Hi, several fire brigades have asked us for a tethered firefighting drone that works above the reach of their ladders and stays up as long as the engine pumps. We'd build it to order, one brigade at a time, about 50 a year. Power comes up the tether from their ground station: 1,000 V DC, 35 kW. Water comes from the engine through a 40 mm hose with a Storz 38 coupling, at 20 bar where it meets the aircraft. It has to carry 80 kg of hanging hose and water plus 180 N of tether, work 40 m up with the hose full, and throw at least 140 L/min. The operator must see the fire and know how far the wall is.

It has to take off and land inside a 3 m square. Stowed, it gets a floor of 1.2 by 1.2 m and 1.6 m of headroom. Two firefighters should have it ready in ten minutes, and it must refuse to start if they've left anything structural loose. If ground power dies, it needs a full minute in the air with its load, so that it can land. Rain and its own spray mustn't reach the electrics. Aim for 65 kg without hose and tether, so that four people can carry it.

Parts should cost us under 45,000 euros per aircraft. We're a machining and sheet-metal shop: no composite lay-up, and money for two small plastic moulds at most. Everything else has to be made without special tooling.

# The design

**What hangs in the air**

The hose pulls with 800 N and the tether with 180 N. My running total for the aircraft is about 74 kg, or 730 N, so a hover takes 1,710 N. I want about half as much again for control and gusts, which means 2,560 N at full thrust, or 640 N at each of four corners.

**Eight rotors on four arms**

Four single rotors would each lift 428 N in hover. With a 1.19 m propeller that takes about 26 N m all the time, so the motors get large. Eight single rotors on a ring inside the 3 m square could be about 0.8 m across. Their total disc area, 4.0 m², is close to the 4.5 m² of four large discs, but they need eight arms, hinges and locks. I stack two 1.19 m propellers on each of four arms. The axes lie 1,032 mm from the middle, so the discs pass 265 mm apart.

The propeller should give 178 N for 11 N m at 2,150 rpm. Hovering then takes 13.2 N m a motor at 2,360 rpm. The tether hangs beside the right front leg, as seen from the front, and loads that corner with 39 N more, which makes 14.4 N m there, or about 15 with both jets on. The motor gives 16 N m lasting and 26 N m briefly, and drives its propeller directly. We buy stators and magnet rings and turn the bases, bells and shafts ourselves.

**Arms that fold upward**

Folding down would let thrust hold each arm against its stop. But the arm and its lamp reach 800 mm beyond the hinge, which is only 616 mm above the ground. So the arms fold up, and a lock must resist thrust: 640 N × 0.707 m = 452 N m.

The lock screw sits 56 mm from the hinge and so sees 8.1 kN. An M10 screw at 30 N m clamps with about 15 kN. It presses disc springs flat, and a proximity switch closes only from about 10 kN. The motors start only when all four switches report. A sprung catch bolt shuts by itself as a second lock: 8.8 kN on a 9.92 mm hardened bolt is 114 MPa in shear.

The tubes are 50 × 1.5 mm in 7075. Where a tube leaves its socket the moment is 640 N × 0.55 m = 352 N m, and the stress 131 MPa. Carbon tubes would save only about 0.8 kg over all four, so the cost aim decides for aluminium.

**A flat box for the centre**

Two 2 mm plates of 7075, 66 mm apart, take the arms' moments as a couple: 452 N m / 0.068 m = 6.6 kN in each plate. Milled forks pass it on through dowels and screws. The top plate is in compression and full of openings, so six posts tie it to the floor between them. I estimate buckling at 1.8 times full thrust, still to be tested.

Four bent channels, foam corner seals and gaskets close the bay against spray. The outer white walls are covers, and the front one also carries a radar.

**Switchgear on the right, hose in the middle**

The hose must hang under the centre, and a single 35 kW converter beside it would need a counterweight. Two of 17.5 kW and 7.8 kg stand in sheet cages on either side and balance each other. The line first enters a nylon junction box with a fuse and a contactor in each pole. Two pilot contacts in the tether's plug part first and drop the contactors.

Both converters feed a pair of copper busbars at 75 V, and eight 125 A fuses lead on to the motors. An 18 Ah battery waits behind an ideal diode. It's there for the landing and the short peaks at full thrust that exceed the converters; whether its 7.3 kg is enough is still open.

**Carrying the hose**

A welded carrier of 25 mm square 6061 tube hangs between the legs. Two 6 mm keels run from the hose terminal to its front and rear beams. Each sees 400 N × 0.23 m = 92 N m at the terminal, where it is 40 mm deep: 58 MPa, against about 110 MPa that welded 6061 keeps. Crush sleeves protect the tubes' 1.5 mm walls from their bolts.

**Water without being pushed over**

One nozzle in the middle would take the camera's place, so two sit 315 mm to either side. At a full 20 bar, a 7 mm tip would push back with 2 × 2.0 MPa × 38.5 mm² = 154 N. A 7 mm orifice in each branch should leave 6.5 to 9 bar at the tip. That makes 50 to 70 N and 80 to 95 L/min a jet, and both together tilt the aircraft about 5 degrees.

The zoom camera tilts from straight down to 30 degrees up. A laser ranger under the nose measures the distance to the wall.

**Where the two moulds go**

Pod shells and corner walls are needed eight times an aircraft, 400 a year each, and each is shaped so that one mould serves both hands. Most other plastic pieces are printed in nylon powder. Brackets, cages and webs are laser-cut and bent. Forks, sockets and hubs are milled, and round parts turned. Propeller blades, converters, battery, valves, swivel and sensors are bought.

**Building and repairing it**

Forks, webs, busbars and avionics go on the bottom plate, then the middle walls and the top plate. Arms are wired and closed on the bench. Their leads run through the hinge and the tube, and stay plugged in when the arm folds. Each arm has one keyed plug, reached through the deck's slot, so a damaged arm comes off with the deck in place. Locks, legs, carrier, converters and water line follow, and the balanced propellers come last.

**Against the brief**

- 80 kg of hose and 180 N of tether: to be tested. I calculate 1.5 times the hover thrust, but the lower rotors work in the upper ones' wash.
- 40 m with a full hose: to be tested. The empty hose must weigh under 0.74 kg/m, since its water weighs 1.26 kg/m. Water alone uses up the 80 kg at 64 m.
- 140 L/min at 20 bar: about 160 expected, to be tested. The Storz 38 coupling is fitted.
- 35 kW at 1,000 V: probably missed. I expect 30 kW in hover and 31 kW against the jets, but at the busbars. The converters draw 37 kW for 35, so the line gives about 33 kW. That leaves under 7% for the same wash, which usually costs stacked rotors more. A stacked pair must be measured, and propellers or weight changed to suit.
- Up as long as the engine pumps: not shown. The tether's corner needs 15 of a motor's lasting 16 N m before the wash is counted, so larger motors may be needed.
- View and wall distance: camera and ranger are fitted. The ranger's range has still to be specified, then tested in clear air, smoke and spray.
- 3 m square: the aircraft fits, at 2.65 m with blades turning. Landing it with 0.17 m to spare on each side is to be tested.
- Stowed size: met, about 1.00 × 1.03 m and 1.42 m high.
- Ready in ten minutes: to be tested. Each lock takes eight turns of a spanner.
- No start with anything structural loose: missed. Only the four arm locks are sensed; catches, blades, the battery's screws, the tether's nut and the hose coupling aren't. Catches, screws, nut and a locking ring on the coupling each need a switch in series with the locks' own; the places and leads of these switches have to be worked out. For the blades, the autopilot must first turn the rotors slowly and stop if one shakes; it doesn't do so yet, and this has to be tested.
- One minute without ground power: to be tested. At 65% charge, the lowest allowed, the pack holds 11.7 Ah. A minute at 485 A takes 8.1 Ah, without the wash's share, and the pack may not give all its charge at that current. If it falls short, the lowest charge must rise or the pack grow.
- Rain and spray: to be tested. The converters' fans and the motors' windings stand in the open; both units must be ordered proof against water, which isn't specified yet.
- 65 kg: missed, at about 74 kg. Motors, converters and battery make up most of it. With the 7.3 kg battery carried separately it's still about 67 kg, plus the motor-driven valve named below: may four people carry that?
- 50 a year with two moulds: met.
- 45,000 euros: not costed; the prices of all parts have to be added up before release. Aluminium tubes and plates, and printed covers, serve it.

Weak spots that remain: one jet alone yaws the aircraft with 22 N m. Shared evenly, that puts about 17 N m on a motor at the tether's corner, above its lasting rating. Shifting the work to other corners hardly helps: the four motors that resist the yaw need 11 N m more between them, and have 4 × (16 − 13.2) = 11.2 N m left. So both jets must run. The valves are set by hand on the ground; in flight only the engine can stop the water. One slow motor-driven valve ahead of both pipes must replace them, so that the operator can stop the water and no jet runs alone; its place, lead and weight have to be worked out. Behaviour in wind with a full hose is untested. Flights over cleared ground must first set a wind limit, since a gust could throw the aircraft onto the crew.

The model below has neither the switches nor the valve. Until both are in, the wind limit is set, the weight to carry is agreed, the parts are priced and the open tests above are passed, I won't release it.

design.py (build123d, millimetres) builds the pieces and their assembly, and ends with product, the parts list, where each made piece names the folder of its shop programs. Its other words: bodies: what moves as one, the first standing still; joins: how the copies of a body hold; joints: a tree, each at 0 in the pose drawn; stops: copies that meet at the end of a range; couples: gears, screws, belts and cables; springs: their two ends; cables: drawn only; order: each copy with the way it comes from, and how far; show: about six seconds of the product at work; yearly: how many are made in a year; spec: the ratings, loads, sizes and flows of such a product; drives: what moves each axis; tools: tool points with their payload; balances: it walks, flies, swims or balances. Part 1 of 5:

FILE: design.py
"""Tethered firefighting drone: four folding arms, eight coaxial rotors, two converter banks and twin nozzles."""
import math
from collections import defaultdict, namedtuple
from contextlib import contextmanager
from functools import cache

from build123d import *


X, Y, Z = Vector(1, 0, 0), Vector(0, 1, 0), Vector(0, 0, 1)
SIDES = (-1, 1)
BASE = (Align.CENTER, Align.CENTER, Align.MIN)
PITCH = {3: 0.5, 4: 0.7, 5: 0.8, 6: 1, 8: 1.25, 10: 1.5, 12: 1.75}
CLEAR = {3: 3.4, 4: 4.5, 5: 5.5, 6: 6.6, 8: 8.2, 10: 10.5}

# Layout
ARM_Z, ROTOR_R, FOLD_R = 616, 1032, 325
ARMS = {"rear right": 45, "rear left": 135, "front left": 225, "front right": 315}

PLATE_T, BAY_H = 2, 66
FLOOR_Z, ROOF_Z = ARM_Z - BAY_H / 2, ARM_Z + BAY_H / 2
BELLY_Z, DECK_Z = FLOOR_Z - PLATE_T, ROOF_Z + PLATE_T
WAIST, WALL_R, WALL_T, WALL_GAP, WALL_LIP, CORNER_R = 267, 565, 2, 0.3, 10, 464
POST_D, POST_R, POST_ANGLE, SEAM_ANGLE, WALL_END = 10, 573.5, 13.5, 0.25, 32.7
PEG_D, CENTRE_PEGS, LIP_ENDS, LIP_DRAFT = 4, (-9, 9), (-46, 96), 0.7
CORNER_SCREW, CORNER_BOSS, CORNER_BOSS_R = 24, (6.6, 9), 572
FUSE_HATCH, FUSE_HATCH_AT, COVER_LAP = (84, 80), (137, -62), 10
# The deck is the arms' compression flange. Six posts between its openings tie it to the floor, so that it buckles only at 1.8 times full thrust.
DECK_POSTS = [(side * x, y) for side in SIDES for x, y in ((32, -33), (79, -92), (104, -4))]
TIP_WINDOW, TIP_WINDOW_R = (46, 70), 428  # in the floor's corners, beyond the forks
COVER_SCREWS = [(x * 46, y * 44) for x in SIDES for y in SIDES]

# The sealed bay: four channel webs bedded in sealant, a sponge seal behind each fork and a gasket under each lid
WEB_R, WEB_L, WEB_T, WEB_FLANGE, WEB_SCREW_IN, WEB_SCREWS = 222, 330, 1.5, 17, 10, (-155, -52, 52, 155)
SEAL_R, SEAL_T, SEAL_SIZE, SEAL_LEADS, SEAL_SIGNAL, SEAL_SWITCH = 269, 10, (90, 74), 6.5, (0, 17), (34, -19)
DOCK_R, DOCK_W, DOCK_Z, DOCK_FOOT, DOCK_MOUTH, DOCK_SCREWS = (253, 279), 32, (-15, 23), 14, (14, 26, 24), (-9, 9)  # each arm's socket stands through its seal
DOCK_GRIP, ARM_PLUG_L, BULLET_D, BULLET_L, BULLET_PIN, BUNDLE = 2, 11, 9, 18, (6, 10), 4.6
GASKET_T, GASKET_ROOM, COVER_GASKET_T, COVER_LIFT = 3, 2, 1, 0.8  # foam is squeezed by a third, rubber by a fifth
MAIN_GROMMET_D, SMALL_GROMMET_D, CLINCH_HOLE = 17, 7, 5.4
BREATHER_AT, BREATHER_THREAD = (142, -208), 12

# Arm fold, measured from its pivot
FORK_W, FORK_GAP, FORK_BACK, FORK_CHEEK, FORK_FRONT = 68, 40, -35, 62, 70
FORK_LAND, FORK_RELIEF, FORK_WINDOWS, FLOOR_WINDOWS = 44, 0.5, ((27, 12, 20), (27, -12, 20), (-21.5, 0, 18)), ((-20, 24), (20, 24))
FORK_POCKETS, FORK_WEB = (((11, 41), 54), ((-32, -11), 36)), 4  # in both cheeks: from, to and height
FORK_SCREWS, FORK_DOWELS = ([(x, side * 27) for x in places for side in SIDES] for places in ((-27, 52), (0,)))
DOWEL_D, DOWEL_L, DOWEL_IN = 6, 12, 9
DOWEL_SEAT, GUIDE_PIN_SEAT = 5.98, 2.99  # the fork is reamed under size, so that the m6 pins of ISO 2338 are a press fit in it
LOCK_X, LOCK_D, LOCK_L, LOCK_THREAD, LOCK_WAIST, LOCK_WASHER = 56, 10, 45, 12, 7, (16.6, 2.5)  # DIN 7964
LOCK_BOSS, LOCK_CUP, LOCK_INSERT, KEEPER_D, KEEPER_SPOT = (27.5, 21), (25.4, 8), (14, 12), 4, (6, 12.5)
LOCK_TURNS, LOCK_OUT = 8, 8.5  # turns that free the arm, and that bring the thread down on the keeper screw
DISCS, DISC_D, DISC_BORE, DISC_T = 6, 25, 12.2, 1.5  # DIN 2093 A 25, 2.05 high when free
DISC_GUIDE_D, DISC_GUIDE_WALL, DISC_GUIDE_L, CUP_LEAD = 12, 0.8, 7.5, 0.5  # a sleeve inside the disc springs, and the lead-in of their cup
FLAG_T, FLAG_HUB, FLAG_R, FLAG_ANGLE, FLAG_TIP, FLAG_PIN = 2, 22, 24, 68, 9, (5, 5)
GUIDE_PIN_D, GUIDE_PIN_L, GUIDE_PIN_IN, GUIDE_PIN_R = 3, 18, 7, 17
SWITCH_D, SWITCH_L, SWITCH_GAP = 4, 30, 0.8
CATCH_AT, CATCH_D, CATCH_L, CATCH_NOSE, CATCH_LEAD, CATCH_TRAVEL, CATCH_FIT, CATCH_PLAY = (50, 12), 10, 35, 13.5, 1.2, 6, 0.08, 0.2
CATCH_PEG, CATCH_PEG_L, CATCH_PEG_IN, CATCH_POCKET, CATCH_COILS, CATCH_FREE = 36, 30, 9, (6.6, 8), 8, 20
HOUSING_SEAT, HOUSING_D, HOUSING_FLOOR, HOUSING_SLOT = 13, 15, 2, 4.4
RAMP_X, RAMP_DEPTH, RAMP_ANGLE = (38, 52), 6, 30
SOCKET_D, SOCKET_W, SOCKET_H, SOCKET_BORE = 58, 37.8, 50, 26
CLEVIS_X, SLEEVE_X, TUBE_X, SOCKET_END, CROSS_X, SOCKET_TAPER = 32, 71, 77, 157, 120, (54, 30)
PIN_D, PIN_THREAD, PIN_AF, PIN_HEAD, PIN_NOSE, PIN_WASHER, BUSH_D = 10, 12, 17, 5, 7, 2, 12
STAY_AT, STAY_HOLE, STAY_FLOOR, STAY_SCREW_Y, STAY_TRAVEL = (39, -18), 7.1, 12, -4, (-0.5, 4)
STAY_D, STAY_BODY, STAY_WAIST, STAY_COLLAR, STAY_LEAD = 7, 14, (3.5, 7.5), 2, 0.7
SPRING_D, SPRING_WIRE, SPRING_COILS, SPRING_FREE = 6, 0.6, 5, 15

TUBE_D, TUBE_WALL, TUBE_L, GLUE = 50, 1.5, 673, 0.2
TUBE_START = FOLD_R + TUBE_X
TUBE_SLOT, TUBE_VENT = (466, 60, 30), 603  # place, length, height; a second slot lets air through between the motors
COLLAR_D, COLLAR_L, COLLAR_END = 56, 40, -247.5  # its end is measured from the rotor axis

# Pod, measured from the rotor axis. Rows: place, half width, half height, fullness
POD_ROWS = [(-247, 29, 29, 2), (-227, 29, 29, 2), (-207, 33, 33, 2.2), (-182, 42, 41, 2.6), (-157, 50, 48, 3), (-132, 56, 53, 3.4),
            (-102, 60, 56, 3.8), (-72, 62, 56, 4), (15, 62, 56, 4), (35, 61, 56, 4), (53, 55, 52, 3.6)]
NOSE_ROWS = [(53, 55, 52, 3.6), (64, 48, 47, 3.3), (73, 38, 40, 3), (80, 25, 29, 2.6), (84, 13, 15, 2.2)]
PANEL_FACE = (62.5, [(-126, 22), (-112, 33), (26, 33), (38, 22)])  # the flat cheek that carries the vents: its place and upper outline
PANEL_ROOT = (48, [(-145, 28), (-110, 42), (30, 44), (48, 30)])
POD_WALL, POD_NECK, POD_SEAM, POD_TIP = 2, POD_ROWS[0][0], POD_ROWS[-1][0], NOSE_ROWS[-1][0]
DRAFT, NOSE_BOSS = 2, (10, 6.4)
NECK_LUG, NOSE_SCREWS = (-237, 33.5, 8), [(y * 34, z * 17) for y in SIDES for z in SIDES]
VENT_COLUMNS, VENT_SIZE, VENT_PITCH = (-116, -100, 2, 19), (12, 3), 6
GRILLE_X, GRILLE_Z, GRILLE_SIZE, GRILLE_PITCH = -46, 18, (8, 11), (10, 13)
LAMP_PANEL, LAMP_SEAM, NECK_BORE = (86, 60), (1.5, 0.7), 50.6
LENS_D, LENS_FLANGE, LAMP_X, LAMP_SIZE, LAMP_SCREWS, LAMP_PLUG, BOARD_T = 18, 22, 64, (46, 30), (-18, 18), (-6, -7), 1.6
BULKHEAD_X, BULKHEAD_T, BULKHEAD_W, BULKHEAD_NOTCH = (-87, 33), 8, 64, (26, 30)
SADDLE_T, SADDLE_Z, SADDLE_EDGE, SADDLE_SCREW_Z, SADDLE_ENDS = 2.5, 50, 24, 33, (-95, 41)
ESC_Y, ESC_EAR, ESC_BODY, ESC_SCREW_Z, POD_SPACER = BULKHEAD_W / 2, 3.5, (-77, 23), 16, 25
POD_SCREWS = [(x, side * ESC_SCREW_Z) for x, side in zip(BULKHEAD_X, SIDES)]

# Motor, measured from its mounting face
FOOT_D, FOOT_H, RIM_D, RIM_H, BASE_H, BASE_FLOOR = 84, 8, 120, 2, 18, 7.5
TOWER_D, TOWER_BORE, TOWER_H, STATOR_Z, STEP_D = 44, 32, 66, 24, 47
BASE_SPOKES, SPOKE_W, BASE_WINDOW = 8, 4, (24, 56)
MOTOR_PCD, PHASE_X, PHASE_SLOT = 60, (-28, -32.5, -37), 7
MOTOR_SCREWS = [(x * MOTOR_PCD / 8**0.5, y * MOTOR_PCD / 8**0.5) for x in SIDES for y in SIDES]
BEARING_BORE, BEARING_D, BEARING_W, BEARING_Z, BEARING_FIT = 17, 35, 10, (9, 56), (-0.006, 0.008)  # 6003 on an h6 and a k5 seat
RACE_D, BALL_TRACK = 22.8, (21.6, 3.5, 6.5)
CLIP_D, CLIP_T, WAVE_H, SPACER_D = 37, 1.5, 2, 21  # DIN 472 groove
BELL_D, BELL_BORE, BELL_STEP, BELL_Z, BELL_TOP, BELL_PLATE, MAGNET_Z = 130, 127, 126, 19, 80, 6.5, (23, 63)
BELL_BOSS, BELL_NOSE = 29, 1
BELL_SPOKES, BELL_WINDOW, BELL_NOTCHES, BELL_NOTCH = 12, (28, 58), 24, (8, 3)
SHAFT_SEAT, SHAFT_HEAD, SHAFT_HEAD_H, SHAFT_END, SHAFT_RELIEF, SHAFT_BORE, PRESS = 18, 26, 3, -1, (15.4, 2), 12, 0.04

# Propeller, 47 x 24 inch: 178 N at 2150 rpm and 11 N m. Aircraft, hose and tether weigh 1710 N, which eight carry at 2360 rpm and 13.2 N m.
# The pair over the tether needs 14.4 N m, and 15 against both jets. Full thrust is 2560 N, at 2880 rpm and 19.8 N m.
# Rows: place from the pivot, chord, leading edge, thickness, pitch angle
HUB_L, HUB_W, HUB_T, HUB_BOSS, HUB_BORE, HUB_PILOT, HUB_PLATE_T, HUB_PLATE_BORE = 120, 36, 7, 38, 25, 4, 4, 23
HUB_SCREWS = [(x * 13, y * 12) for x in SIDES for y in SIDES]
BLADE_PIVOT, BLADE_T, BLADE_ROOT, WASHER_T = 42, 13, 30, 1
PIVOT_D, PIVOT_SHOULDER, PIVOT_THREAD = 10, 25, (8, 13)  # ISO 7379
HUB_H = HUB_T + BLADE_T + 2 * WASHER_T
BLADE_ROWS = [(24, 35, 17.5, 12.4, 0), (60, 38, 17, 11.5, 9), (100, 60, 18, 10, 19), (143, 88, 20, 8.5, 23), (208, 78, 20, 7, 20), (288, 64, 18, 5.5, 16),
              (378, 51, 15, 4.5, 13), (458, 38, 10, 3.5, 11.5), (515, 25, 4, 2.6, 10.5), (555, 8, -5, 1.5, 10)]

# Landing gear. Places on a leg are measured down its axis
LEG_TOP, LEG_LEAN, LEG_SPLAY, BAR, BAR_WALL = (223, 258), 12.5, 14, 25, 1.5
LEG_START, LEG_END, LEG_PIVOT, LEG_GUSSET, LEG_BRACE, LEG_FOOT = 13, 572, 25, (104, 154, 176), 515, 543
LEG_HOLES, LEG_WINDOW = range(60, 500, 22), (24, 13)
SLEEVE_D, SLEEVE_WALL, SLEEVE_HOLE = 8, 1.2, 8.2  # crush sleeves round the bolts that cross a tube
SHOE_W, SHOE_T, SHOE_GAP, SHOE_CHEEK, SHOE_DEPTH, SHOE_EDGES, SHOE_SCREWS = 26, 5, 25.4, 4, 36, (-40, 36), (-33, 29)
SKID_D, SKID_WALL, SKID_FLAT, SKID_BEND, SKID_RISE, SKID_TIP = 20, 1.5, 830, 80, 18, 62
CAP_D, CAP_L, CAP_DEPTH, FOOT_W, BRACE, BRACE_L = 36, 44, 30, 28, 20, 720

# Carrier
BEAM_L, BEAM_Y, BEAM_Z, RAIL_X = 1000, 271, 377.5, (342.5, 462.5)
BEAM_TOP, BEAM_UNDER, BEAM_FACE = BEAM_Z + BAR / 2, BEAM_Z - BAR / 2, BEAM_Y + BAR / 2
RAIL_L, KEEL_T, KEEL_MARGIN = 2 * BEAM_Y - BAR, 6, 2
RAIL_HOLES, RAIL_HOLE_D = [side * x for side in SIDES for x in (14, 42, 70, 130, 158, 186, 214)], 16
GUSSET_T, GUSSET_BOLTS, GUSSET_EDGES, GUSSET_KNEE = 3, (174, 246), (212, 284), 150
CAGE_X, CAGE_L, CAGE_H, CAGE_T = (284, 476), 270, 224, 1
CAGE_SLOTS, CAGE_SLOT, CAGE_SLOT_Z, CAGE_FLANGES, SIDE_SLOTS = (321, 374, 427), (30, 170), 118, (19, 28), range(-106, 107, 53)
CAGE_SCREW_IN, CAGE_SCREW_Z, CAGE_BOLT_Y = 12.5, (20, 204), 100
CAGE_MID, CAGE_W = sum(CAGE_X) / 2, CAGE_X[1] - CAGE_X[0]
BANK_H = 221
BANK_TOP = BEAM_TOP + CAGE_T + BANK_H
RADIO_BOLTS, RADIO_H, RECEIVER_H, RECEIVER_JACK = (-257, -234), 78, 38, -14
ALTIMETER_SIZE, ALTIMETER_BOLTS = (68, 50, 22), (-24, 24)  # under the rear beam, with a clear view of the ground

# Camera and lance holder
MOUNT_W, MOUNT_D, MOUNT_Z, MOUNT_WALL, MOUNT_BOLTS = 128, 62, (349, 392), 5, (-30, 30)
GIMBAL_SCREWS, BAND_SCREWS, BAND_Y = [(x * 52, -y) for x in SIDES for y in (34, 54)], (-53, 53), -28
BAND_D, BAND_T, BAND_W, BAND_RISE, BAND_FOOT, BAND_BEND = 74, 2.5, 20, 36, 61, 2.5
BAND_GAP, LINER_T = 6, 3  # for a 70 mm lance
GUARD_T, GUARD_TOP, GUARD_LOW, GUARD_H, GUARD_SIDE, GUARD_ROOF = 2, 94, 57, 98, 18, 66
CAMERA_AT = Vector(0, -345, 283)

# Water line: G1/2 at the valves, G1 1/2 for a 40 mm hose
NOZZLE_X, NOZZLE_Z, VALVE_Y, VALVE_L = 315, 351, -322, 60
PIPE_D, PIPE_WALL, PIPE_BEND, PIPE_RISE, PIPE_LEAD, PIPE_STOP, G_HALF_PITCH, G_HALF_L = 21, 2.5, 65, 6, 59, 22, 1.814, 12
PIPE_START = VALVE_Y + VALVE_L / 2 - G_HALF_L
PIPE_RUN = (-PIPE_START - PIPE_LEAD - PIPE_BEND * math.sin(math.radians(PIPE_RISE))) / math.cos(math.radians(PIPE_RISE))
PIPE_Z = NOZZLE_Z + PIPE_BEND * (1 - math.cos(math.radians(PIPE_RISE))) + PIPE_RUN * math.sin(math.radians(PIPE_RISE))
CLAMP_SIZE, CLAMP_BOLTS = (50, 16, 28), (-18, 18)
TERMINAL_D, TERMINAL_FLATS, TERMINAL_Z, TERMINAL_BORE, TERMINAL_ROOF = 64, 56, (322, 352, 396), 36, 6
HOSE_THREAD, HOSE_PITCH, HOSE_RELIEF = 47.8, 2.309, (44, 5)
RING_D, RING_L, NOZZLE_BORE, TIP_THREAD, TIP_PITCH, TIP_IN = 43, 24, 12, 18, 1.5, 10
TIP_D, TIP_END, TIP_L, TIP_SHANK, TIP_BORE = 23, 16, 60, 20, 7
TIP_PILOT, TIP_CONE, VALVE_BORE = (16.2, 18), 28, 14
# Each pipe draws through its own orifice in the hose terminal, which takes 20 bar in the hose down to 6.5 to 9 at the tip. A jet then gives 80 to 95 L/min
ORIFICE_D, STRAINER_D, STRAINER = 7, 38, (14, 4, 40, 14)  # the strainer's place in the coupling, rim, length and tip
SWIVEL_Z, SWIVEL_D, STORZ_D = (262, 302), 60, 78  # Storz 38

# Tether anchor and junction box
HANGER_T, HANGER_W, HANGER_LOW, GRIP_AT, GRIP_D, GRIP_SEAT, TAIL_D = 5, 36, 292, (272, -364), 20, 10, 8
INLET_AT, INLET_T, LEAD_AT, CLIP_RISE, GLAND_D, GLAND_Z, GLAND_DROP = (220, 340), 3, (318, -153), 10, 16, 62, 30
BOX_X, BOX_Y, BOX_H, BOX_WALL, BOX_LID, LID_LIP = (288, 392), (-121, 79), 93, 2.5, 5, 1
BOX_MID = Vector(sum(BOX_X) / 2, sum(BOX_Y) / 2, BANK_TOP)
BOX_SCREWS, LID_SCREWS = ([(x * a, y * b) for x in SIDES for y in rows] for a, b, rows in ((44, 106, SIDES), (47, 95, (-1, 0, 1))))
BOX_RIM, BOX_FOOT, LID_BOSS, GEAR_Z, GEAR_EAR, GEAR_INSERT, DRAIN_AT = (7, 4), (12, 4), (10, 15), 9, 4, (5, 6), (20, 7.5)
TUNNEL_X, TUNNEL_Y, TUNNEL_H = -11, (-71, -11), 24  # over the right bank's terminals
LINE_FUSE_SIZE, CONTACTOR_SIZE, BLOCK_SIZE = (26, 62, 34), (42, 58), (34, 44, 56)
LINE_FUSE_AT, CONTACTOR_AT, BLOCK_AT = ((5, -47.5), (31.5, -47.5)), ((22, 26), (0, 71)), (-24, 26)
GEAR_PITCH = {"Line fuse": 74, "Contactor": 51, "Terminal block": 53}  # of each one's two screws
COWL_OUTLINE, COWL_Y, COWL_SCREWS = [(212, 0), (264, 90), (328, 90), (328, 0)], (-72, 24), [(246, -79), (246, 31)]
FEED_D, FEED_Y, FEED_RISE, HOLDER_X, HOLDER_SCREWS = 10, (-4, 9), 8, 150, [(-6, 20), (6, 20)]

# Hood and backup battery
HOOD_BASE, HOOD_TOP, HOOD_H, HOOD_WALL = (72, -205, -40), (52, -135, -48), 94, 2
HOOD_SCREWS, HOOD_LAP = [(x * 78, y) for x in SIDES for y in (-150, -75)], 8
VISOR_FRONT = [(22, 28), (25, 49), (40, 55), (33, 64), (38, 78), (52, 87), (46, 103)]
VISOR_SIDE = [(-204, 28), (-201, 56), (-142, 103), (-60, 103), (-52, 90), (-120, 90), (-170, 28)]
VISOR_ROOM = [(-197, 57), (-141, 100), (-120, 90), (-155, 57)]
EYE_Z, EYE_D, VISOR_SCREWS = 39, 20, [(-25, -95), (25, -95)]
BROW_VENTS, BROW_VENT, BROW_Z = range(-24, 25, 8), (4, 5), 68
BROW_DRAINS, BROW_DRAIN, EYE_SEAL, EYE_SEAL_Y, EYE_LEADS = (-28, 28), (4, -193, -166), (12, 10), -158, ((2.2, 4), (-2.6, 3))
BATTERY_W, BATTERY_Y, BATTERY_H, BATTERY_EAR, BATTERY_FLANGE = 164, (27, 217), 156, 91, 8
BATTERY_MID, GUIDE_L, GUIDE_T, GUIDE_SCREWS = sum(BATTERY_Y) / 2, 120, 16, (-50, 50)

# Busbars and avionics under the deck
PLUG_SCREWS, PLUG_SIZE, PLUG_STUD_Y = (-20, 20), (60, 22, 58), 16
BUS_L, BUS_W, BUS_T, BUS_Y, BUS_Z = 386, 16, 6, -62, (34, 6)  # plus lies over minus, so that their fields cancel
BUS_FRONT, BUS_REAR, BUS_END, BUS_BATTERY, BUS_TAIL, BUS_FIX, FUSE_L = (119, 151), (135, 167), 185, 14, 103, 70, 30
BASE_T, BRIDGE_FEET, INSULATOR_AF, LINK_T, LUG_SKEW = 3, (-14, 14), 15, 3, 28
BUS_BASE_SCREWS = [(x * BUS_FIX, BUS_Y + y) for x in SIDES for y in BRIDGE_FEET]
DIODE_X, DIODE_Y, DIODE_H, DIODE_SCREWS = (-96, -2), (-26, 20), 46, [(-80, -8), (-16, -8)]
LUG_SIZES = {2.5: (8, 1, 5, 22, 5.3), 16: (11, 2, 10, 25, 5.3), 50: (16, 3, 14, 32, 6.4)}  # by mm2: palm width, thickness, barrel, reach, hole
TRAY_SIZE, TRAY_Y, DAMPER_H = (100, 72), -124, 10
TRAY_SCREWS = [(x * 43, y * 29) for x in SIDES for y in SIDES]
HUB_BOARD, HUB_BOARD_Y, SPACER_H = (160, 52), -191, 10
HUB_BOARD_Z = FLOOR_Z + SPACER_H
HUB_BOARD_SCREWS = [(x * 75, y * 21) for x in SIDES for y in SIDES]
PORT_PITCH, PORT_ROW, GROMMET_D = 20, 15, 14
PORTS = {name: ((i - 3) * PORT_PITCH, row * PORT_ROW) for row, names in (
    (1, ("rear left lock", "left bank", "battery", "autopilot", "supply", "right bank", "rear right lock")),
    (-1, ("front left lock", "radio", "gimbal", "height radar", "pilot camera", "nose radar", "front right lock"))) for i, name in enumerate(names)} | {"contactors": (73, 0)}
MODULE_AT, AERIALS, LEG_CABLE, BANK_SIGNAL_Y = (73, -133), [(-168, -198), (-184, 150)], (-105, -190), -82
COIL_LEAD_Z = 11
RANGER_Y, RANGER_SCREWS, RADAR_SCREWS = -248, (-24, 24), (-20, 20)


# ---------------------------------------------------------------- features

Bore = namedtuple("Bore", "at along d depth kind fine", defaults=("plain", None))  # kind: plain, reamed, blind reamed, tapped (through) or blind (tapped); fine: its pitch
Flange = namedtuple("Flange", "at out width angle face")  # middle of the edge, the way out of the sheet, and the flange's outline


def on(at, up=Z):
    """A place whose z points along up."""
    return Plane(Vector(at), z_dir=Vector(up)).location


def rod(at, along, d, length, mode=Mode.ADD):
    with Locations(on(at, along)):
        Cylinder(d / 2, length, align=BASE, mode=mode)


def block(x, y, z, mode=Mode.ADD):
    with Locations((sum(x) / 2, sum(y) / 2, sum(z) / 2)):
        Box(abs(x[1] - x[0]), abs(y[1] - y[0]), abs(z[1] - z[0]), mode=mode)


def drill(bores):
    """Cuts the bores. A blind thread runs on for three pitches at its core size, and a dowel's hole for 2 mm."""
    for bore in bores:
        rod(bore.at, bore.along, bore.d, bore.depth, Mode.SUBTRACT)
        if bore.kind == "blind":
            rod(bore.at, bore.along, bore.d - PITCH[bore.d], bore.depth + 3 * PITCH[bore.d], Mode.SUBTRACT)
        elif bore.kind == "blind reamed":
            rod(bore.at, bore.along, bore.d, bore.depth + 1, Mode.SUBTRACT)
            rod(bore.at, bore.along, round(bore.d - 0.3, 1), bore.depth + 2, Mode.SUBTRACT)


def holes(spots, d):
    with Locations(*spots):
        Circle(d / 2, mode=Mode.SUBTRACT)


def outline(points, plane=Plane.XY, radius=0):
    with BuildSketch(plane) as sketch:
        Polygon(*points, align=None)
        if radius:
            fillet(sketch.vertices(), radius)
    return sketch.sketch


def turned(profile):
    """Revolves a profile of (radius, height) about z."""
    revolve(outline(profile, Plane.XZ), Axis.Z)


def flange_frame(flange):
    out = Vector(flange.out).normalized()
    return Plane(Vector(flange.at), x_dir=out.cross(Z), z_dir=Z).location


def fold(flange, thickness):
    """Bends a flange up from the sheet's edge, with an inside radius of one thickness."""
    frame = flange_frame(flange)
    root = Plane(frame * Pos(0, 0, thickness / 2) * Rot(90, 0, 0))
    half = flange.width / 2
    revolve(outline([(-half, -thickness / 2), (half, -thickness / 2), (half, thickness / 2), (-half, thickness / 2)], root),
            Axis(point(frame, 0, 0, 2 * thickness), way(frame, X)), flange.angle)
    leaf = frame * Pos(0, 0, 2 * thickness) * Rot(flange.angle, 0, 0) * Pos(0, 0, -2 * thickness)
    extrude(flange.face.moved(leaf), thickness, dir=way(leaf, Z))


def point(frame, x=0, y=0, z=0):
    return (frame * Pos(x, y, z)).position


def way(frame, direction):
    return point(frame, *direction) - frame.position


def spun(spot, angle):
    return tuple(Vector(spot).rotate(Axis.Z, angle))[:2]


def half_oval(x, half_width, half_height, fullness, start=0):
    """Half a section across x, from y = start, between an ellipse (fullness 2) and a square. Top and bottom lean in by the draft."""
    lean, points = math.tan(math.radians(DRAFT)), []
    for turn in (math.pi * k / 16 for k in range(17)):
        reach = (abs(math.cos(turn)) ** fullness + math.sin(turn) ** fullness) ** (-1 / fullness)
        y = (half_width - start) * reach * math.sin(turn)
        points.append(Vector(x, start + y, (half_height - lean * y) * reach * math.cos(turn)))
    return Edge.make_spline(points, [Vector(0, side, -lean) * points[1].Y - Y * side * start for side in (1, -1)], parameters=list(range(17)), scale=False)


def half_ovals(rows, start):
    return [Face(Wire([edge, Edge.make_line(edge @ 1, edge @ 0)])) for edge in (half_oval(*row, start) for row in rows)]


def oval(*row):
    return Face(Wire([half_oval(*row), half_oval(*row).rotate(Axis.X, 180)]))


def even(rows, count):
    """Rows at even steps along x, on smooth curves that never overshoot the given ones."""
    rates = [[(v - u) / (b[0] - a[0]) for u, v in zip(a, b)] for a, b in zip(rows, rows[1:])]
    slopes = [rates[0], *([2 * p * q / (p + q) if p * q > 0 else 0 for p, q in zip(a, b)] for a, b in zip(rates, rates[1:])), rates[-1]]
    out = []
    for x in (rows[0][0] + (rows[-1][0] - rows[0][0]) * i / (count - 1) for i in range(count)):
        k = max(i for i in range(len(rows) - 1) if rows[i][0] <= x)
        h = rows[k + 1][0] - rows[k][0]
        t = (x - rows[k][0]) / h
        out.append([(1 - t) ** 2 * ((1 + 2 * t) * a + t * h * p) + t * t * ((3 - 2 * t) * b + (t - 1) * h * q) for a, b, p, q in zip(rows[k], rows[k + 1], slopes[k], slopes[k + 1])])
    return out


def inside(rows, wall):
    """The rows of the room inside a lofted wall."""
    near = [(rows[max(k - 1, 0)], rows[min(k + 1, len(rows) - 1)]) for k in range(len(rows))]
    return [(r[0], *(r[i] - wall * math.hypot(1, (b[i] - a[i]) / (b[0] - a[0])) for i in (1, 2)), r[3]) for r, (a, b) in zip(rows, near)]


def sector(inner, outer, start, end):
    """Part of a ring, between two angles from +y."""
    with BuildSketch() as sketch:
        Circle(outer)
        Circle(inner, mode=Mode.SUBTRACT)
        Polygon((0, 0), spun((0, 2 * outer), start), spun((0, 2 * outer), end), align=None, mode=Mode.INTERSECT)
    return sketch.sketch


def window(radii, count, corner):
    """One opening between two spokes of a wheel, centred on +x."""
    with BuildSketch() as sketch:
        Circle(radii[1])
        Circle(radii[0], mode=Mode.SUBTRACT)
        apex = SPOKE_W / 2 / math.sin(math.pi / count)
        reach = 2 * radii[1]
        Polygon((apex, 0), *((apex + reach, side * reach * math.tan(math.pi / count)) for side in SIDES), align=None, mode=Mode.INTERSECT)
        fillet(sketch.vertices(), corner)
    return sketch.sketch


def square_tube(size, length, bores):
    """A length of square tube along x, about its middle."""
    with BuildPart() as part:
        with BuildSketch(Plane.YZ):
            Rectangle(size, size)
            Rectangle(size - 2 * BAR_WALL, size - 2 * BAR_WALL, mode=Mode.SUBTRACT)
        extrude(amount=length / 2, both=True)
        drill(bores)
    return part.part


# ---------------------------------------------------------------- frames

def arm_frame(angle):
    return Pos(0, 0, ARM_Z) * Rot(0, 0, angle)


def wall_frame(angle=0):
    """The centre of a side's curve; at angle 0 that of the nose."""
    return Rot(0, 0, angle) * Pos(0, -WAIST - WALL_R, ARM_Z)


def leg_frame(side):
    """A front leg, running down -z, with y square to the plane of both front legs."""
    return Pos(0, -LEG_TOP[1], BELLY_Z) * Rot(-LEG_LEAN, 0, 0) * Pos(side * LEG_TOP[0], 0, 0) * Rot(0, -side * LEG_SPLAY, 0)


def on_leg(side, down, back=0):
    return point(leg_frame(side), 0, back, -down)


def leg_face_z(y, back):
    """The height at which a face of the front legs, back from their axes, passes y."""
    lean = math.radians(LEG_LEAN)
    return BELLY_Z - (back / math.cos(lean) - LEG_TOP[1] - y) / math.tan(lean)


ENDS = (Rot(0, 0, 0), Rot(0, 0, 180))  # front, rear
SHOE_X = on_leg(1, LEG_PIVOT).X
SKID_AT = on_leg(1, (BELLY_Z - SKID_D / 2) / way(leg_frame(1), Z).Z)
QUARTERS = range(0, 360, 90)
POSTS = [point(wall_frame(a) * Rot(0, 0, side * POST_ANGLE), 0, POST_R) for a in QUARTERS for side in SIDES]
PEGS = [point(wall_frame(a) * Rot(0, 0, t), 0, POST_R) for a in QUARTERS for t in CENTRE_PEGS]
CORNER_SPOTS = [tuple(point(wall_frame(a) * Rot(0, 0, side * CORNER_SCREW), 0, CORNER_BOSS_R))[:2] for a in QUARTERS for side in SIDES]
COVER_AT = [(side * FUSE_HATCH_AT[0], FUSE_HATCH_AT[1]) for side in SIDES]
COVER_SPOTS = [(a + x, b + y) for a, b in COVER_AT for x, y in COVER_SCREWS]
HOLDER_PLACES = [Pos(side * HOLDER_X, sum(FEED_Y) / 2, DECK_Z) * Rot(0, 0, 0 if side else 180) for side in (-1, 0, 1)]
HOLDER_SPOTS = [tuple(point(place, *spot))[:2] for place in HOLDER_PLACES for spot in HOLDER_SCREWS]
BREATHER_SPOTS = [(side * BREATHER_AT[0], BREATHER_AT[1]) for side in SIDES]
DOCK_SPOTS = [spun((DOCK_R[0] + DOCK_FOOT / 2, y), a) for a in ARMS.values() for y in DOCK_SCREWS]
ARM_PLUG_SPOTS = [spun((DOCK_R[1] + ARM_PLUG_L / 2, 0), a) for a in ARMS.values()]
POST_SPOTS = [(p.X, p.Y) for p in POSTS] + DECK_POSTS
CLINCH_SPOTS = HOOD_SCREWS + COWL_SCREWS + COVER_SPOTS + HOLDER_SPOTS
WEB_SPOTS = [spun((x, WEB_R + WEB_SCREW_IN), a) for a in QUARTERS for x in WEB_SCREWS]
FORK_SPOTS, DOWEL_SPOTS = ([spun((FOLD_R + x, y), a) for a in ARMS.values() for x, y in spots] for spots in (FORK_SCREWS, FORK_DOWELS))
SHOE_SPOTS = [[(x * SHOE_X, y * (LEG_TOP[1] - offset)) for x in SIDES for y in SIDES] for offset in SHOE_SCREWS]
GUIDE_SPOTS = [(side * BATTERY_EAR, BATTERY_MID + y) for side in SIDES for y in GUIDE_SCREWS]
PLUG_SPOTS = [(x, BATTERY_Y[0] + 11) for x in PLUG_SCREWS]
TRAY_SPOTS = [(x, TRAY_Y + y) for x, y in TRAY_SCREWS]
HUB_BOARD_SPOTS = [(x, HUB_BOARD_Y + y) for x, y in HUB_BOARD_SCREWS]
FUSES = [(side * x, ahead) for side in SIDES for row, ahead in ((BUS_FRONT, -1), (BUS_REAR, 1)) for x in row]
TAIL_FUSES = [(side * BUS_TAIL, -1) for side in SIDES]
INSULATOR_SPOTS = [(x, BUS_Y + ahead * FUSE_L) for x, ahead in FUSES + TAIL_FUSES]


# ---------------------------------------------------------------- centre frame

def plate_blank():
    """What both centre plates share: the X outline and the holes for forks, webs, posts and walls."""
    with BuildSketch() as sketch:
        Rectangle(2 * CORNER_R, 2 * CORNER_R, rotation=45)
        with PolarLocations(WAIST + WALL_R, 4):
            Circle(WALL_R + WALL_T + WALL_GAP, mode=Mode.SUBTRACT)
        holes(FORK_SPOTS, CLEAR[5])
        holes(WEB_SPOTS + POST_SPOTS, CLEAR[4])
        holes([(p.X, p.Y) for p in PEGS], PEG_D + 0.3)
        holes(CORNER_SPOTS, CLEAR[3])
    return sketch.sketch


DOWEL_BORES = [Bore((x, y, PLATE_T), -Z, DOWEL_D, PLATE_T, "reamed") for x, y in DOWEL_SPOTS]


def bottom_plate_face():
    with BuildSketch() as sketch:
        add(plate_blank())
        holes(SHOE_SPOTS[0] + SHOE_SPOTS[1] + INSULATOR_SPOTS, CLEAR[5])
        holes(BUS_BASE_SCREWS + DIODE_SCREWS + GUIDE_SPOTS + PLUG_SPOTS + DOCK_SPOTS + [(x, RANGER_Y) for x in RANGER_SCREWS], CLEAR[4])
        holes(TRAY_SPOTS + HUB_BOARD_SPOTS, CLEAR[3])
        for angle in ARMS.values():
            add(lock_outline(LOCK_BOSS[0] + 1, FLAG_TIP + 1).moved(Rot(0, 0, angle) * Pos(FOLD_R, 0)), mode=Mode.SUBTRACT)
            with Locations(Rot(0, 0, angle) * Pos(TIP_WINDOW_R, 0)):
                RectangleRounded(*TIP_WINDOW, 10, mode=Mode.SUBTRACT)
        holes([LEG_CABLE, (0, RANGER_Y)], GROMMET_D)  # cable ways
    return sketch.sketch


def make_bottom_plate():
    with BuildPart() as part:
        extrude(bottom_plate_face(), PLATE_T)
        drill(DOWEL_BORES)
    return part.part


def top_plate_face():
    with BuildSketch() as sketch:
        add(plate_blank())
        for angle in ARMS.values():  # each arm rises through a slot, whose end stops it upright
            with Locations(Rot(0, 0, angle) * Pos(FOLD_R - SOCKET_H / 2, 0)):
                Rectangle(200, FORK_GAP, align=(Align.MIN, Align.CENTER), mode=Mode.SUBTRACT)
            with Locations(Rot(0, 0, angle) * Pos(FOLD_R + FORK_CHEEK - PLATE_T, 0)):
                Rectangle(200, SOCKET_D + 2, align=(Align.MIN, Align.CENTER), mode=Mode.SUBTRACT)
            with Locations(Rot(0, 0, angle) * Pos(FOLD_R + CATCH_AT[0], CATCH_PEG + CATCH_TRAVEL / 2)):  # for the catch's peg
                SlotCenterToCenter(CATCH_TRAVEL + 1, 5, rotation=90, mode=Mode.SUBTRACT)
        with Locations((0, BATTERY_MID)):
            RectangleRounded(BATTERY_W + 2, BATTERY_Y[1] - BATTERY_Y[0] + 2, 6, mode=Mode.SUBTRACT)
        add(hood_plan(HOOD_BASE, 0, HOOD_LAP), mode=Mode.SUBTRACT)  # the avionics come out under the hood
        with Locations(*COVER_AT):
            RectangleRounded(*FUSE_HATCH, 14, mode=Mode.SUBTRACT)
        holes(CLINCH_SPOTS, CLINCH_HOLE)
        holes(ARM_PLUG_SPOTS, CLEAR[4])
        holes([(side * BATTERY_EAR, BATTERY_MID) for side in SIDES], CLEAR[5])
        holes(AERIALS, CLEAR[8])
        holes(BREATHER_SPOTS, BREATHER_THREAD + 0.2)
    return sketch.sketch


def make_top_plate():
    with BuildPart() as part:
        extrude(top_plate_face(), PLATE_T)
        drill(DOWEL_BORES)
    return part.part


def fuse_cover_face():
    with BuildSketch() as sketch:
        RectangleRounded(*(size + 2 * COVER_LAP for size in FUSE_HATCH), 6)
        holes(COVER_SCREWS, CLEAR[4])
    return sketch.sketch


def cut_sheet(face, thickness):
    with BuildPart() as part:
        extrude(face, thickness, dir=Z)
    return part.part


def cover_gasket_face():
    with BuildSketch() as sketch:
        add(fuse_cover_face())
        RectangleRounded(*FUSE_HATCH, 14, mode=Mode.SUBTRACT)
    return sketch.sketch


def hood_gasket_face():
    with BuildSketch() as sketch:
        add(hood_plan(HOOD_BASE, 0, HOOD_WALL + 1))
        add(hood_plan(HOOD_BASE, 0, HOOD_LAP), mode=Mode.SUBTRACT)
    return sketch.sketch


def battery_gasket_face():
    length = BATTERY_Y[1] - BATTERY_Y[0]
    with BuildSketch() as sketch:
        RectangleRounded(BATTERY_W + 2 * BATTERY_FLANGE - 1, length + 2 * BATTERY_FLANGE - 1, 12)
        RectangleRounded(BATTERY_W + 2, length + 2, 6, mode=Mode.SUBTRACT)
        holes([(side * BATTERY_EAR, 0) for side in SIDES], CLEAR[5])
    return sketch.sketch


def corner_seal_face():
    """Shuts the gap between two webs, and grips its arm's socket and the fold switch's lead."""
    with BuildSketch() as sketch:
        Rectangle(*SEAL_SIZE)
        with Locations((0, sum(DOCK_Z) / 2)):
            RectangleRounded(DOCK_W - 2 * DOCK_GRIP, DOCK_Z[1] - DOCK_Z[0] - 2 * DOCK_GRIP, 1, mode=Mode.SUBTRACT)
    return sketch.sketch


SEAL_BORES = [Bore((*SEAL_SWITCH, SEAL_T), -Z, 3, SEAL_T)]


def make_corner_seal():
    with BuildPart() as part:
        extrude(corner_seal_face(), SEAL_T)
        drill(SEAL_BORES)
    return part.part


MAIN_LEAD_Z = [z + BUS_T + LUG_SIZES[50][2] / 2 - BAY_H / 2 for z in BUS_Z]
END_WEB_WAYS = [(0, 0, SMALL_GROMMET_D)]
SIDE_WEB_WAYS = [*((BANK_SIGNAL_Y, z, SMALL_GROMMET_D) for z in (0, COIL_LEAD_Z)), *((BUS_Y, z, MAIN_GROMMET_D) for z in MAIN_LEAD_Z)]


def web_sheet(ways):
    """A channel between the plates, whose flanges and screws lie outside the sealed bay."""
    half = BAY_H / 2 - 2 * WEB_T
    with BuildSketch() as wall:
        Rectangle(WEB_L, 2 * half)
        for x, y, d in ways:
            holes([(x, y)], d)
    with BuildSketch() as leaf:
        Rectangle(WEB_L, WEB_FLANGE - 2 * WEB_T, align=(Align.CENTER, Align.MIN))
        fillet(leaf.vertices().group_by(Axis.Y)[-1], 3)
        holes([(x, WEB_SCREW_IN - 2 * WEB_T) for x in WEB_SCREWS], CLINCH_HOLE)
    return wall.sketch, [Flange((0, side * half), side * Y, WEB_L, 90, leaf.sketch) for side in SIDES]


def make_web(ways):
    return bent(web_sheet(ways), WEB_T)


POST_BORES = [Bore((0, 0, 0), Z, 4, 10, "blind"), Bore((0, 0, BAY_H), -Z, 4, 10, "blind")]


def make_post():
    with BuildPart() as part:
        Cylinder(POST_D / 2, BAY_H, align=BASE)
        chamfer(part.edges().filter_by(GeomType.CIRCLE), 0.5)
        drill(POST_BORES)
    return part.part


@cache
def make_rear_wall():
    """A curved white panel about the middle of its side. Its two lips lie between the plates, where pegs catch it."""
    centre, skin, lips = Pos(0, -WALL_R), POST_ANGLE - SEAM_ANGLE, POST_ANGLE - 3 * SEAM_ANGLE
    with BuildPart() as part:
        extrude(sector(WALL_R, WALL_R + WALL_T, -skin, skin).moved(centre), BAY_H / 2 + PLATE_T, both=True)
        for side in SIDES:
            extrude(sector(WALL_R + 1, WALL_R + WALL_T + WALL_LIP, -lips, lips).moved(Pos(0, -WALL_R, side * BAY_H / 2)), WALL_T, dir=-side * Z)
            for angle in CENTRE_PEGS:
                rod(point(centre * Rot(0, 0, angle), 0, POST_R, side * BAY_H / 2), side * Z, PEG_D, PLATE_T)
        chamfer([e for e in part.edges().filter_by(GeomType.CIRCLE) if abs(e.radius - PEG_D / 2) < 0.01 and abs(e.center().Z) > BAY_H / 2 + 1], 0.5)
    return part.part


CORNER_BORES = [Bore((0, CORNER_BOSS_R - WALL_R, side * BAY_H / 2), -side * Z, 2.3, CORNER_BOSS[1] - 0.5) for side in SIDES]


def make_corner_wall():
    """Moulded, about its screws. It slides out sideways and bares a hinge pin."""
    high, low, tip, draft = BAY_H / 2, BAY_H / 2 - WALL_T, WALL_T + WALL_LIP, WALL_LIP * math.tan(math.radians(LIP_DRAFT))
    lip = [(1, high), (WALL_T, high), (tip, high - draft), (tip, low + draft), (WALL_T, low), (1, low)]
    with BuildPart() as part:
        for side in SIDES:
            revolve(outline([(y, side * z) for y, z in lip][::side], Plane.YZ), Axis((0, -WALL_R, 0), Z))
        extrude(outline([(LIP_ENDS[0], -15), (LIP_ENDS[1], -15), (LIP_ENDS[1] - 1, 15), (LIP_ENDS[0] + 1, 15)]), BAY_H, both=True, mode=Mode.INTERSECT)
        extrude(sector(WALL_R, WALL_R + WALL_T, POST_ANGLE + SEAM_ANGLE - CORNER_SCREW, WALL_END - CORNER_SCREW).moved(Pos(0, -WALL_R)), high + PLATE_T, both=True)
        with BuildSketch(Plane.XZ.offset(-1)):
            with GridLocations(0, BAY_H - CORNER_BOSS[1] - 1, 1, 2):
                Rectangle(*CORNER_BOSS)
        extrude(amount=WALL_R + 1 - CORNER_BOSS_R - CORNER_BOSS[0] / 2, taper=1)
        drill(CORNER_BORES)
    return part.part


def make_nose_wall():
    with BuildPart() as part:
        add(make_rear_wall())
        for x in RADAR_SCREWS:
            rod((x, -1.5, 0), Y, 12, 5)
        drill([Bore((x, -2, 0), Y, CLEAR[4], 8) for x in RADAR_SCREWS] + [Bore((0, -2, 0), Y, 9, 8)])
    return part.part


def make_side_wall():
    with BuildPart() as part:
        add(make_rear_wall())
        with BuildSketch(Plane.XZ):  # way for a converter's leads
            with Locations((-BUS_Y, 0)):
                RectangleRounded(56, 40, 10)
        extrude(amount=10, both=True, mode=Mode.SUBTRACT)
    return part.part


def hood_plan(size, height, inset=0):
    half, front, back = size[0] - inset, size[1] + inset * 1.3, size[2] - inset
    return outline([(-half, back), (-half, front + half * 0.6), (-half * 0.55, front), (half * 0.55, front), (half, front + half * 0.6), (half, back)], Plane.XY.offset(height), 14 - inset)


@cache
def hood_body():
    with BuildPart() as part:
        loft([hood_plan(HOOD_BASE, 0), hood_plan(HOOD_TOP, HOOD_H)])
    return part.part


def make_hood():
    with BuildPart() as part:
        add(hood_body())
        for x, y in HOOD_SCREWS:
            with BuildSketch():
                with Locations((x - math.copysign(5, x), y)):
                    SlotOverall(22, 12)
            extrude(amount=4)
        loft([hood_plan(HOOD_BASE, 0, HOOD_WALL), hood_plan(HOOD_TOP, HOOD_H - HOOD_WALL, HOOD_WALL)], mode=Mode.SUBTRACT)
        with BuildPart(mode=Mode.PRIVATE) as ledge:  # presses on the gasket
            extrude(hood_plan(HOOD_BASE, GASKET_ROOM, 1), HOOD_WALL, dir=Z)
            extrude(hood_plan(HOOD_BASE, GASKET_ROOM, HOOD_LAP), HOOD_WALL, dir=Z, mode=Mode.SUBTRACT)
            add(hood_body(), mode=Mode.INTERSECT)
        add(ledge.part)
        with BuildPart(mode=Mode.PRIVATE) as seat:  # for the seal round the pilot camera's leads
            rod((0, EYE_SEAL_Y, EYE_Z), -Y, EYE_SEAL[0] + 5, 30)
            loft([hood_plan(HOOD_BASE, 0, HOOD_WALL / 2), hood_plan(HOOD_TOP, HOOD_H, HOOD_WALL / 2)], mode=Mode.INTERSECT)
        add(seat.part)
        drill([Bore((x, y, 0), Z, CLEAR[4], 4) for x, y in HOOD_SCREWS] + [Bore((x, y, HOOD_H), -Z, 3.2, 4) for x, y in VISOR_SCREWS])
        drill([Bore((0, HOOD_BASE[1], EYE_Z), Y, EYE_SEAL[0], 50)])
    return part.part


def make_visor():
    """The blue brow of the hood, which carries the pilot's camera. What comes in at its vents runs out through two slots in the floor behind them."""
    with BuildPart() as part:
        extrude(outline(VISOR_FRONT + [(-x, z) for x, z in VISOR_FRONT[::-1]], Plane.XZ, 3), 250, dir=-Y)
        extrude(outline(VISOR_SIDE, Plane.YZ, 4), 60, both=True, mode=Mode.INTERSECT)
        add(hood_body(), mode=Mode.SUBTRACT)
        extrude(outline(VISOR_ROOM, Plane.YZ), 30, both=True, mode=Mode.SUBTRACT)
        with BuildSketch(Plane.XZ.offset(-VISOR_SIDE[0][0])):
            with Locations(*((x, BROW_Z) for x in BROW_VENTS)):
                Rectangle(*BROW_VENT)
        extrude(amount=-32, mode=Mode.SUBTRACT)
        for x in BROW_DRAINS:
            block((x - BROW_DRAIN[0] / 2, x + BROW_DRAIN[0] / 2), BROW_DRAIN[1:], (EYE_Z, VISOR_ROOM[0][1] + 1), Mode.SUBTRACT)
        drill([Bore((0, VISOR_SIDE[0][0] - 1, EYE_Z), Y, EYE_D + GLUE, 21), Bore((0, VISOR_SIDE[0][0], EYE_Z), Y, 10, 50)])
        drill([Bore((x, y, HOOD_H), Z, 2.3, 8) for x, y in VISOR_SCREWS])
    return part.part


def make_cowl():
    """Covers the feeds to the left bank where they leave the junction box, and reaches over its lid."""
    (foot, _), (ridge, high), (edge, _), _ = COWL_OUTLINE
    with BuildPart() as part:
        extrude(outline(COWL_OUTLINE, Plane.XZ.offset(-COWL_Y[0]), 1), COWL_Y[1] - COWL_Y[0], dir=Y)
        for x, y in COWL_SCREWS:
            with BuildSketch():
                with Locations((x, y + (4 if y < 0 else -4))):
                    SlotOverall(20, 14, rotation=90)
            extrude(amount=4)
        room = [(foot + 2.3, 0), (ridge + 1.2, high - 2), (edge - 2, high - 2), (edge - 2, 0)]
        extrude(outline(room, Plane.XZ.offset(-COWL_Y[0] - 2)), COWL_Y[1] - COWL_Y[0] - 4, dir=Y, mode=Mode.SUBTRACT)
        block((foot - 1, foot + 20), (FEED_Y[0] - 7, FEED_Y[1] + 7), (0, 2 * FEED_RISE), Mode.SUBTRACT)
        block((BOX_X[0] - 0.5, edge + 1), BOX_Y, (0, BANK_TOP + BOX_H + BOX_LID + 0.5 - DECK_Z), Mode.SUBTRACT)
        drill([Bore((x, y, 0), Z, CLEAR[4], 4) for x, y in COWL_SCREWS])
    return part.part

def make_feed_holder():
    """The two feeds to the left bank are pushed into its seats."""
    half = (FEED_Y[1] - FEED_Y[0]) / 2
    with BuildPart() as part:
        block((-11, 11), (half, HOLDER_SCREWS[0][1] + 5), (0, 4))
        block((-5, 5), (-half - 7.5, half + 7.5), (0, FEED_RISE + FEED_D / 2))
        for y in (-half, half):
            rod((-11, y, FEED_RISE), X, FEED_D + 0.2, 22, Mode.SUBTRACT)
            block((-5, 5), (y - 0.42 * FEED_D, y + 0.42 * FEED_D), (FEED_RISE, 2 * FEED_RISE), Mode.SUBTRACT)
        drill([Bore((x, y, 0), Z, CLEAR[4], 4) for x, y in HOLDER_SCREWS])
    return part.part


def make_battery_guide():
    """Stands between the plates beside the battery and takes its hold-down screw."""
    with BuildPart() as part:
        with BuildSketch(Plane.YZ):
            with Locations((0, BAY_H / 2)):
                Rectangle(GUIDE_L, BAY_H)
                with GridLocations(50, 0, 2, 1):
                    RectangleRounded(36, BAY_H - 16, 8, mode=Mode.SUBTRACT)
        extrude(amount=GUIDE_T / 2, both=True)
        drill([Bore((0, y, 0), Z, 3.4, 14) for y in GUIDE_SCREWS] + [Bore((0, 0, BAY_H), -Z, 6, 9)])
    return part.part


BUS_BORES = [Bore((side * x, 0, BUS_T), -Z, d, BUS_T, kind) for side in SIDES
             for row, d, kind in (((*BUS_FRONT, *BUS_REAR, BUS_TAIL), 5, "tapped"), ((BUS_END, BUS_BATTERY), 6, "tapped"), ((BUS_FIX,), CLEAR[4], "plain")) for x in row]


def busbar_face():
    with BuildSketch() as sketch:
        RectangleRounded(BUS_L, BUS_W, 3)
    return sketch.sketch


def make_busbar():
    with BuildPart() as part:
        extrude(busbar_face(), BUS_T)
        drill(BUS_BORES)
    return part.part


def make_bus_base():
    """Keeps the minus bar off the floor; two pegs place it."""
    with BuildPart() as part:
        with BuildSketch():
            RectangleRounded(348, BUS_W + 8, 6)
            with GridLocations(2 * BUS_FIX, 0, 2, 1):
                RectangleRounded(BUS_W, 2 * BRIDGE_FEET[1] + 11, 3)
            holes([(x, y - BUS_Y) for x, y in BUS_BASE_SCREWS], CLEAR[4])
        extrude(amount=BASE_T)
        for x in (-BUS_FIX, BUS_FIX):
            block((x - BUS_W / 2, x + BUS_W / 2), (-BUS_W / 2, BUS_W / 2), (0, BUS_Z[1]))
            rod((x, 0, BUS_Z[1]), Z, 4, BUS_T - 1)
    return part.part


def make_bus_bridge():
    """Clamps the minus bar on the base, and carries the plus bar."""
    foot, top = BRIDGE_FEET[1] + 5, BUS_W / 2
    with BuildPart() as part:
        extrude(outline([(-foot, BASE_T), (foot, BASE_T), (foot, 19), (top, BUS_Z[0]), (-top, BUS_Z[0]), (-foot, 19)], Plane.YZ), 7, both=True)
        block((-8, 8), (-top - 0.4, top + 0.4), (0, BUS_Z[1] + BUS_T), Mode.SUBTRACT)
        drill([Bore((0, y, BASE_T), Z, 3.4, 12.5) for y in BRIDGE_FEET] + [Bore((0, 0, BUS_Z[0]), -Z, 3.4, 11.5)])
    return part.part


def link_face():
    """From the minus bar to the battery socket."""
    with BuildSketch() as sketch:
        RectangleRounded(BUS_W + 4, PLUG_STUD_Y - BUS_Y + 16, 3)
        holes([(0, side * (PLUG_STUD_Y - BUS_Y) / 2) for side in SIDES], CLEAR[6])
    return sketch.sketch


def tray_face():
    with BuildSketch() as sketch:
        RectangleRounded(*TRAY_SIZE, 7)
        holes(TRAY_SCREWS, CLEAR[3])
    return sketch.sketch


def make_avionics_tray():
    with BuildPart() as part:
        extrude(tray_face(), PLATE_T)
    return part.part


def make_hub_board():
    with BuildPart() as part:
        with BuildSketch():
            Rectangle(*HUB_BOARD)
            holes(HUB_BOARD_SCREWS, 3.2)
        extrude(amount=BOARD_T)
    return part.part


# ---------------------------------------------------------------- arm

CHEEK = (FORK_W - FORK_GAP) / 2
FORK_FLOOR, BOSS_FACE = (BAY_H - SOCKET_H) / 2, -BAY_H / 2 - LOCK_BOSS[1]
DISC_SEAT = BOSS_FACE + LOCK_CUP[1]
FLAG_Z = DISC_SEAT - DISCS * DISC_T
LOCK_SEAT = FLAG_Z - FLAG_T
KEEPER_Z = LOCK_SEAT - LOCK_WASHER[1] + LOCK_L - LOCK_THREAD - LOCK_OUT * PITCH[LOCK_D] - KEEPER_D / 2
FLAG_PIN_AT, SWITCH_AT = (tuple(Vector(LOCK_X, 0) + Vector(spun((FLAG_R, 0), side * FLAG_ANGLE)))[:2] for side in SIDES)
GUIDE_PIN_AT = tuple(Vector(LOCK_X, 0) + Vector(spun((GUIDE_PIN_R, 0), FLAG_ANGLE)))[:2]
FORK_BORES = {
    "top": [Bore((x, y, BAY_H / 2), -Z, 5, 9.5, "blind") for x, y in FORK_SCREWS]
    + [Bore((x, y, BAY_H / 2), -Z, DOWEL_SEAT, DOWEL_IN, "blind reamed") for x, y in FORK_DOWELS],
    "bottom": [Bore((x, y, -BAY_H / 2), Z, 5, 9.5, "blind") for x, y in FORK_SCREWS]
    + [Bore((x, y, -BAY_H / 2), Z, DOWEL_SEAT, DOWEL_IN, "blind reamed") for x, y in FORK_DOWELS]
    + [Bore((x, 0, -BAY_H / 2), Z, d, FORK_FLOOR) for x, d in FLOOR_WINDOWS] + [Bore((SHOE_X * 2**0.5 - FOLD_R, 0, -BAY_H / 2), Z, 5, FORK_FLOOR, "tapped")],
    "lock": [Bore((LOCK_X, 0, BOSS_FACE), Z, CLEAR[LOCK_D], LOCK_BOSS[1] + FORK_FLOOR), Bore((*SWITCH_AT, BOSS_FACE), Z, SWITCH_D + 0.1, LOCK_BOSS[1] + FORK_FLOOR),
             Bore((*FLAG_PIN_AT, BOSS_FACE), Z, 4, 8, "blind"), Bore((*GUIDE_PIN_AT, BOSS_FACE), Z, GUIDE_PIN_SEAT, GUIDE_PIN_IN, "blind reamed")],
    "side": [Bore((0, FORK_W / 2, 0), -Y, PIN_THREAD, FORK_W, "tapped"), Bore((CATCH_AT[0], FORK_W / 2, CATCH_AT[1]), -Y, HOUSING_SEAT, CHEEK, "reamed")]
    + [Bore((x, FORK_W / 2, z), -Y, d, FORK_W) for x, z, d in FORK_WINDOWS],
    "spot face": [Bore((LOCK_X, FLAG_R, KEEPER_Z), -Y, KEEPER_SPOT[0], FLAG_R - KEEPER_SPOT[1])],
    "keeper": [Bore((LOCK_X, KEEPER_SPOT[1], KEEPER_Z), -Y, KEEPER_D, KEEPER_SPOT[1] - 4.5, "tapped")]}


def lock_outline(hub, tip):
    """A round about the lock screw, which tapers to one tip at the fold switch and one at the flag's pin."""
    spread = math.degrees(math.acos((hub - tip) / 2 / FLAG_R))
    with BuildSketch() as sketch:
        with Locations((LOCK_X, 0)):
            Circle(hub / 2)
        for side, end in zip(SIDES, (FLAG_PIN_AT, SWITCH_AT)):
            with Locations(end):
                Circle(tip / 2)
            corners = (((LOCK_X, 0), hub, -1), (end, tip, -1), (end, tip, 1), ((LOCK_X, 0), hub, 1))
            Polygon(*(Vector(centre) + Vector(spun((d / 2, 0), side * FLAG_ANGLE + flank * spread)) for centre, d, flank in corners), align=None)
    return sketch.sketch


def flag_face():
    with BuildSketch() as sketch:
        add(lock_outline(FLAG_HUB, FLAG_TIP + 2))
        holes([(LOCK_X, 0)], CLEAR[LOCK_D])
        holes([FLAG_PIN_AT], FLAG_PIN[0] + 0.5)
        holes([GUIDE_PIN_AT], GUIDE_PIN_D + 0.5)
    return sketch.sketch


def fork_pockets(y):
    return [outline([(x[0], -high / 2), (x[1], -high / 2), (x[1], high / 2), (x[0], high / 2)], Plane.XZ.offset(-y), 6.5) for x, high in FORK_POCKETS]


def make_fork():
    """The fixed half of an arm fold. The lock screw draws the socket onto a land; behind it the floor is relieved, so that the ears swing free."""
    with BuildPart() as part:
        block((FORK_BACK, FORK_FRONT), (-FORK_W / 2, FORK_W / 2), (-BAY_H / 2, BAY_H / 2))
        fillet(part.edges().filter_by(Axis.Z), 2)
        block((FORK_BACK, FORK_FRONT), (-FORK_GAP / 2, FORK_GAP / 2), (-SOCKET_H / 2, BAY_H / 2), Mode.SUBTRACT)
        block((FORK_CHEEK, FORK_FRONT), (-FORK_W / 2, FORK_W / 2), (-SOCKET_H / 2, BAY_H / 2), Mode.SUBTRACT)
        extrude(fork_relief_face().moved(Pos(0, 0, -SOCKET_H / 2)), -FORK_RELIEF, mode=Mode.SUBTRACT)
        for side in SIDES:
            for pocket in fork_pockets(side * FORK_W / 2):
                extrude(pocket, CHEEK - FORK_WEB, dir=-side * Y, mode=Mode.SUBTRACT)
        extrude(lock_outline(LOCK_BOSS[0], FLAG_TIP).moved(Pos(0, 0, BOSS_FACE)), LOCK_BOSS[1], dir=Z)
        rod((LOCK_X, 0, BOSS_FACE), Z, *LOCK_CUP, Mode.SUBTRACT)
        chamfer(part.faces().sort_by(Axis.Z)[0].inner_wires()[0].edges(), CUP_LEAD)
        for bores in FORK_BORES.values():
            drill(bores)
    return part.part


def make_disc_guide():
    """Keeps the disc springs in line where the lock screw is waisted. It is shorter than their flat stack, and carries no load."""
    with BuildPart() as part:
        with BuildSketch():
            Circle(DISC_GUIDE_D / 2)
            Circle(DISC_GUIDE_D / 2 - DISC_GUIDE_WALL, mode=Mode.SUBTRACT)
        extrude(amount=DISC_GUIDE_L)
    return part.part


def fork_relief_face():
    with BuildSketch() as sketch:
        with Locations((FORK_LAND, 0)):
            RectangleRounded(FORK_LAND - FORK_BACK + 22, FORK_GAP, 10.5, align=(Align.MAX, Align.CENTER))
    return sketch.sketch


CATCH_PEG_BORE = Bore((0, CATCH_D / 2, CATCH_PEG - CATCH_NOSE), -Y, 4, CATCH_D, "tapped")
CATCH_FACE = CATCH_D / 2 - CATCH_LEAD / math.tan(math.radians(RAMP_ANGLE))
CATCH_FITTED = CATCH_POCKET[1] + CATCH_TRAVEL + 0.5
HOUSING_DEPTH = CATCH_NOSE + CATCH_L - CATCH_POCKET[1] + CATCH_FITTED - FORK_GAP / 2
HOUSING_L, PEG_WAY = HOUSING_DEPTH + HOUSING_FLOOR, [CATCH_PEG - FORK_GAP / 2 + z for z in (-0.5, CATCH_TRAVEL - (HOUSING_SLOT - 4) / 2)]
HOUSING_OUTSIDE = [(HOUSING_SEAT / 2 - 0.3, 0), ((HOUSING_SEAT + PRESS) / 2, 1), ((HOUSING_SEAT + PRESS) / 2, CHEEK), (HOUSING_D / 2, CHEEK), (HOUSING_D / 2, HOUSING_L)]
HOUSING_INSIDE = [(CATCH_D / 2 + 0.3, 0), (CATCH_D / 2, 0.3), (CATCH_D / 2, HOUSING_DEPTH)]
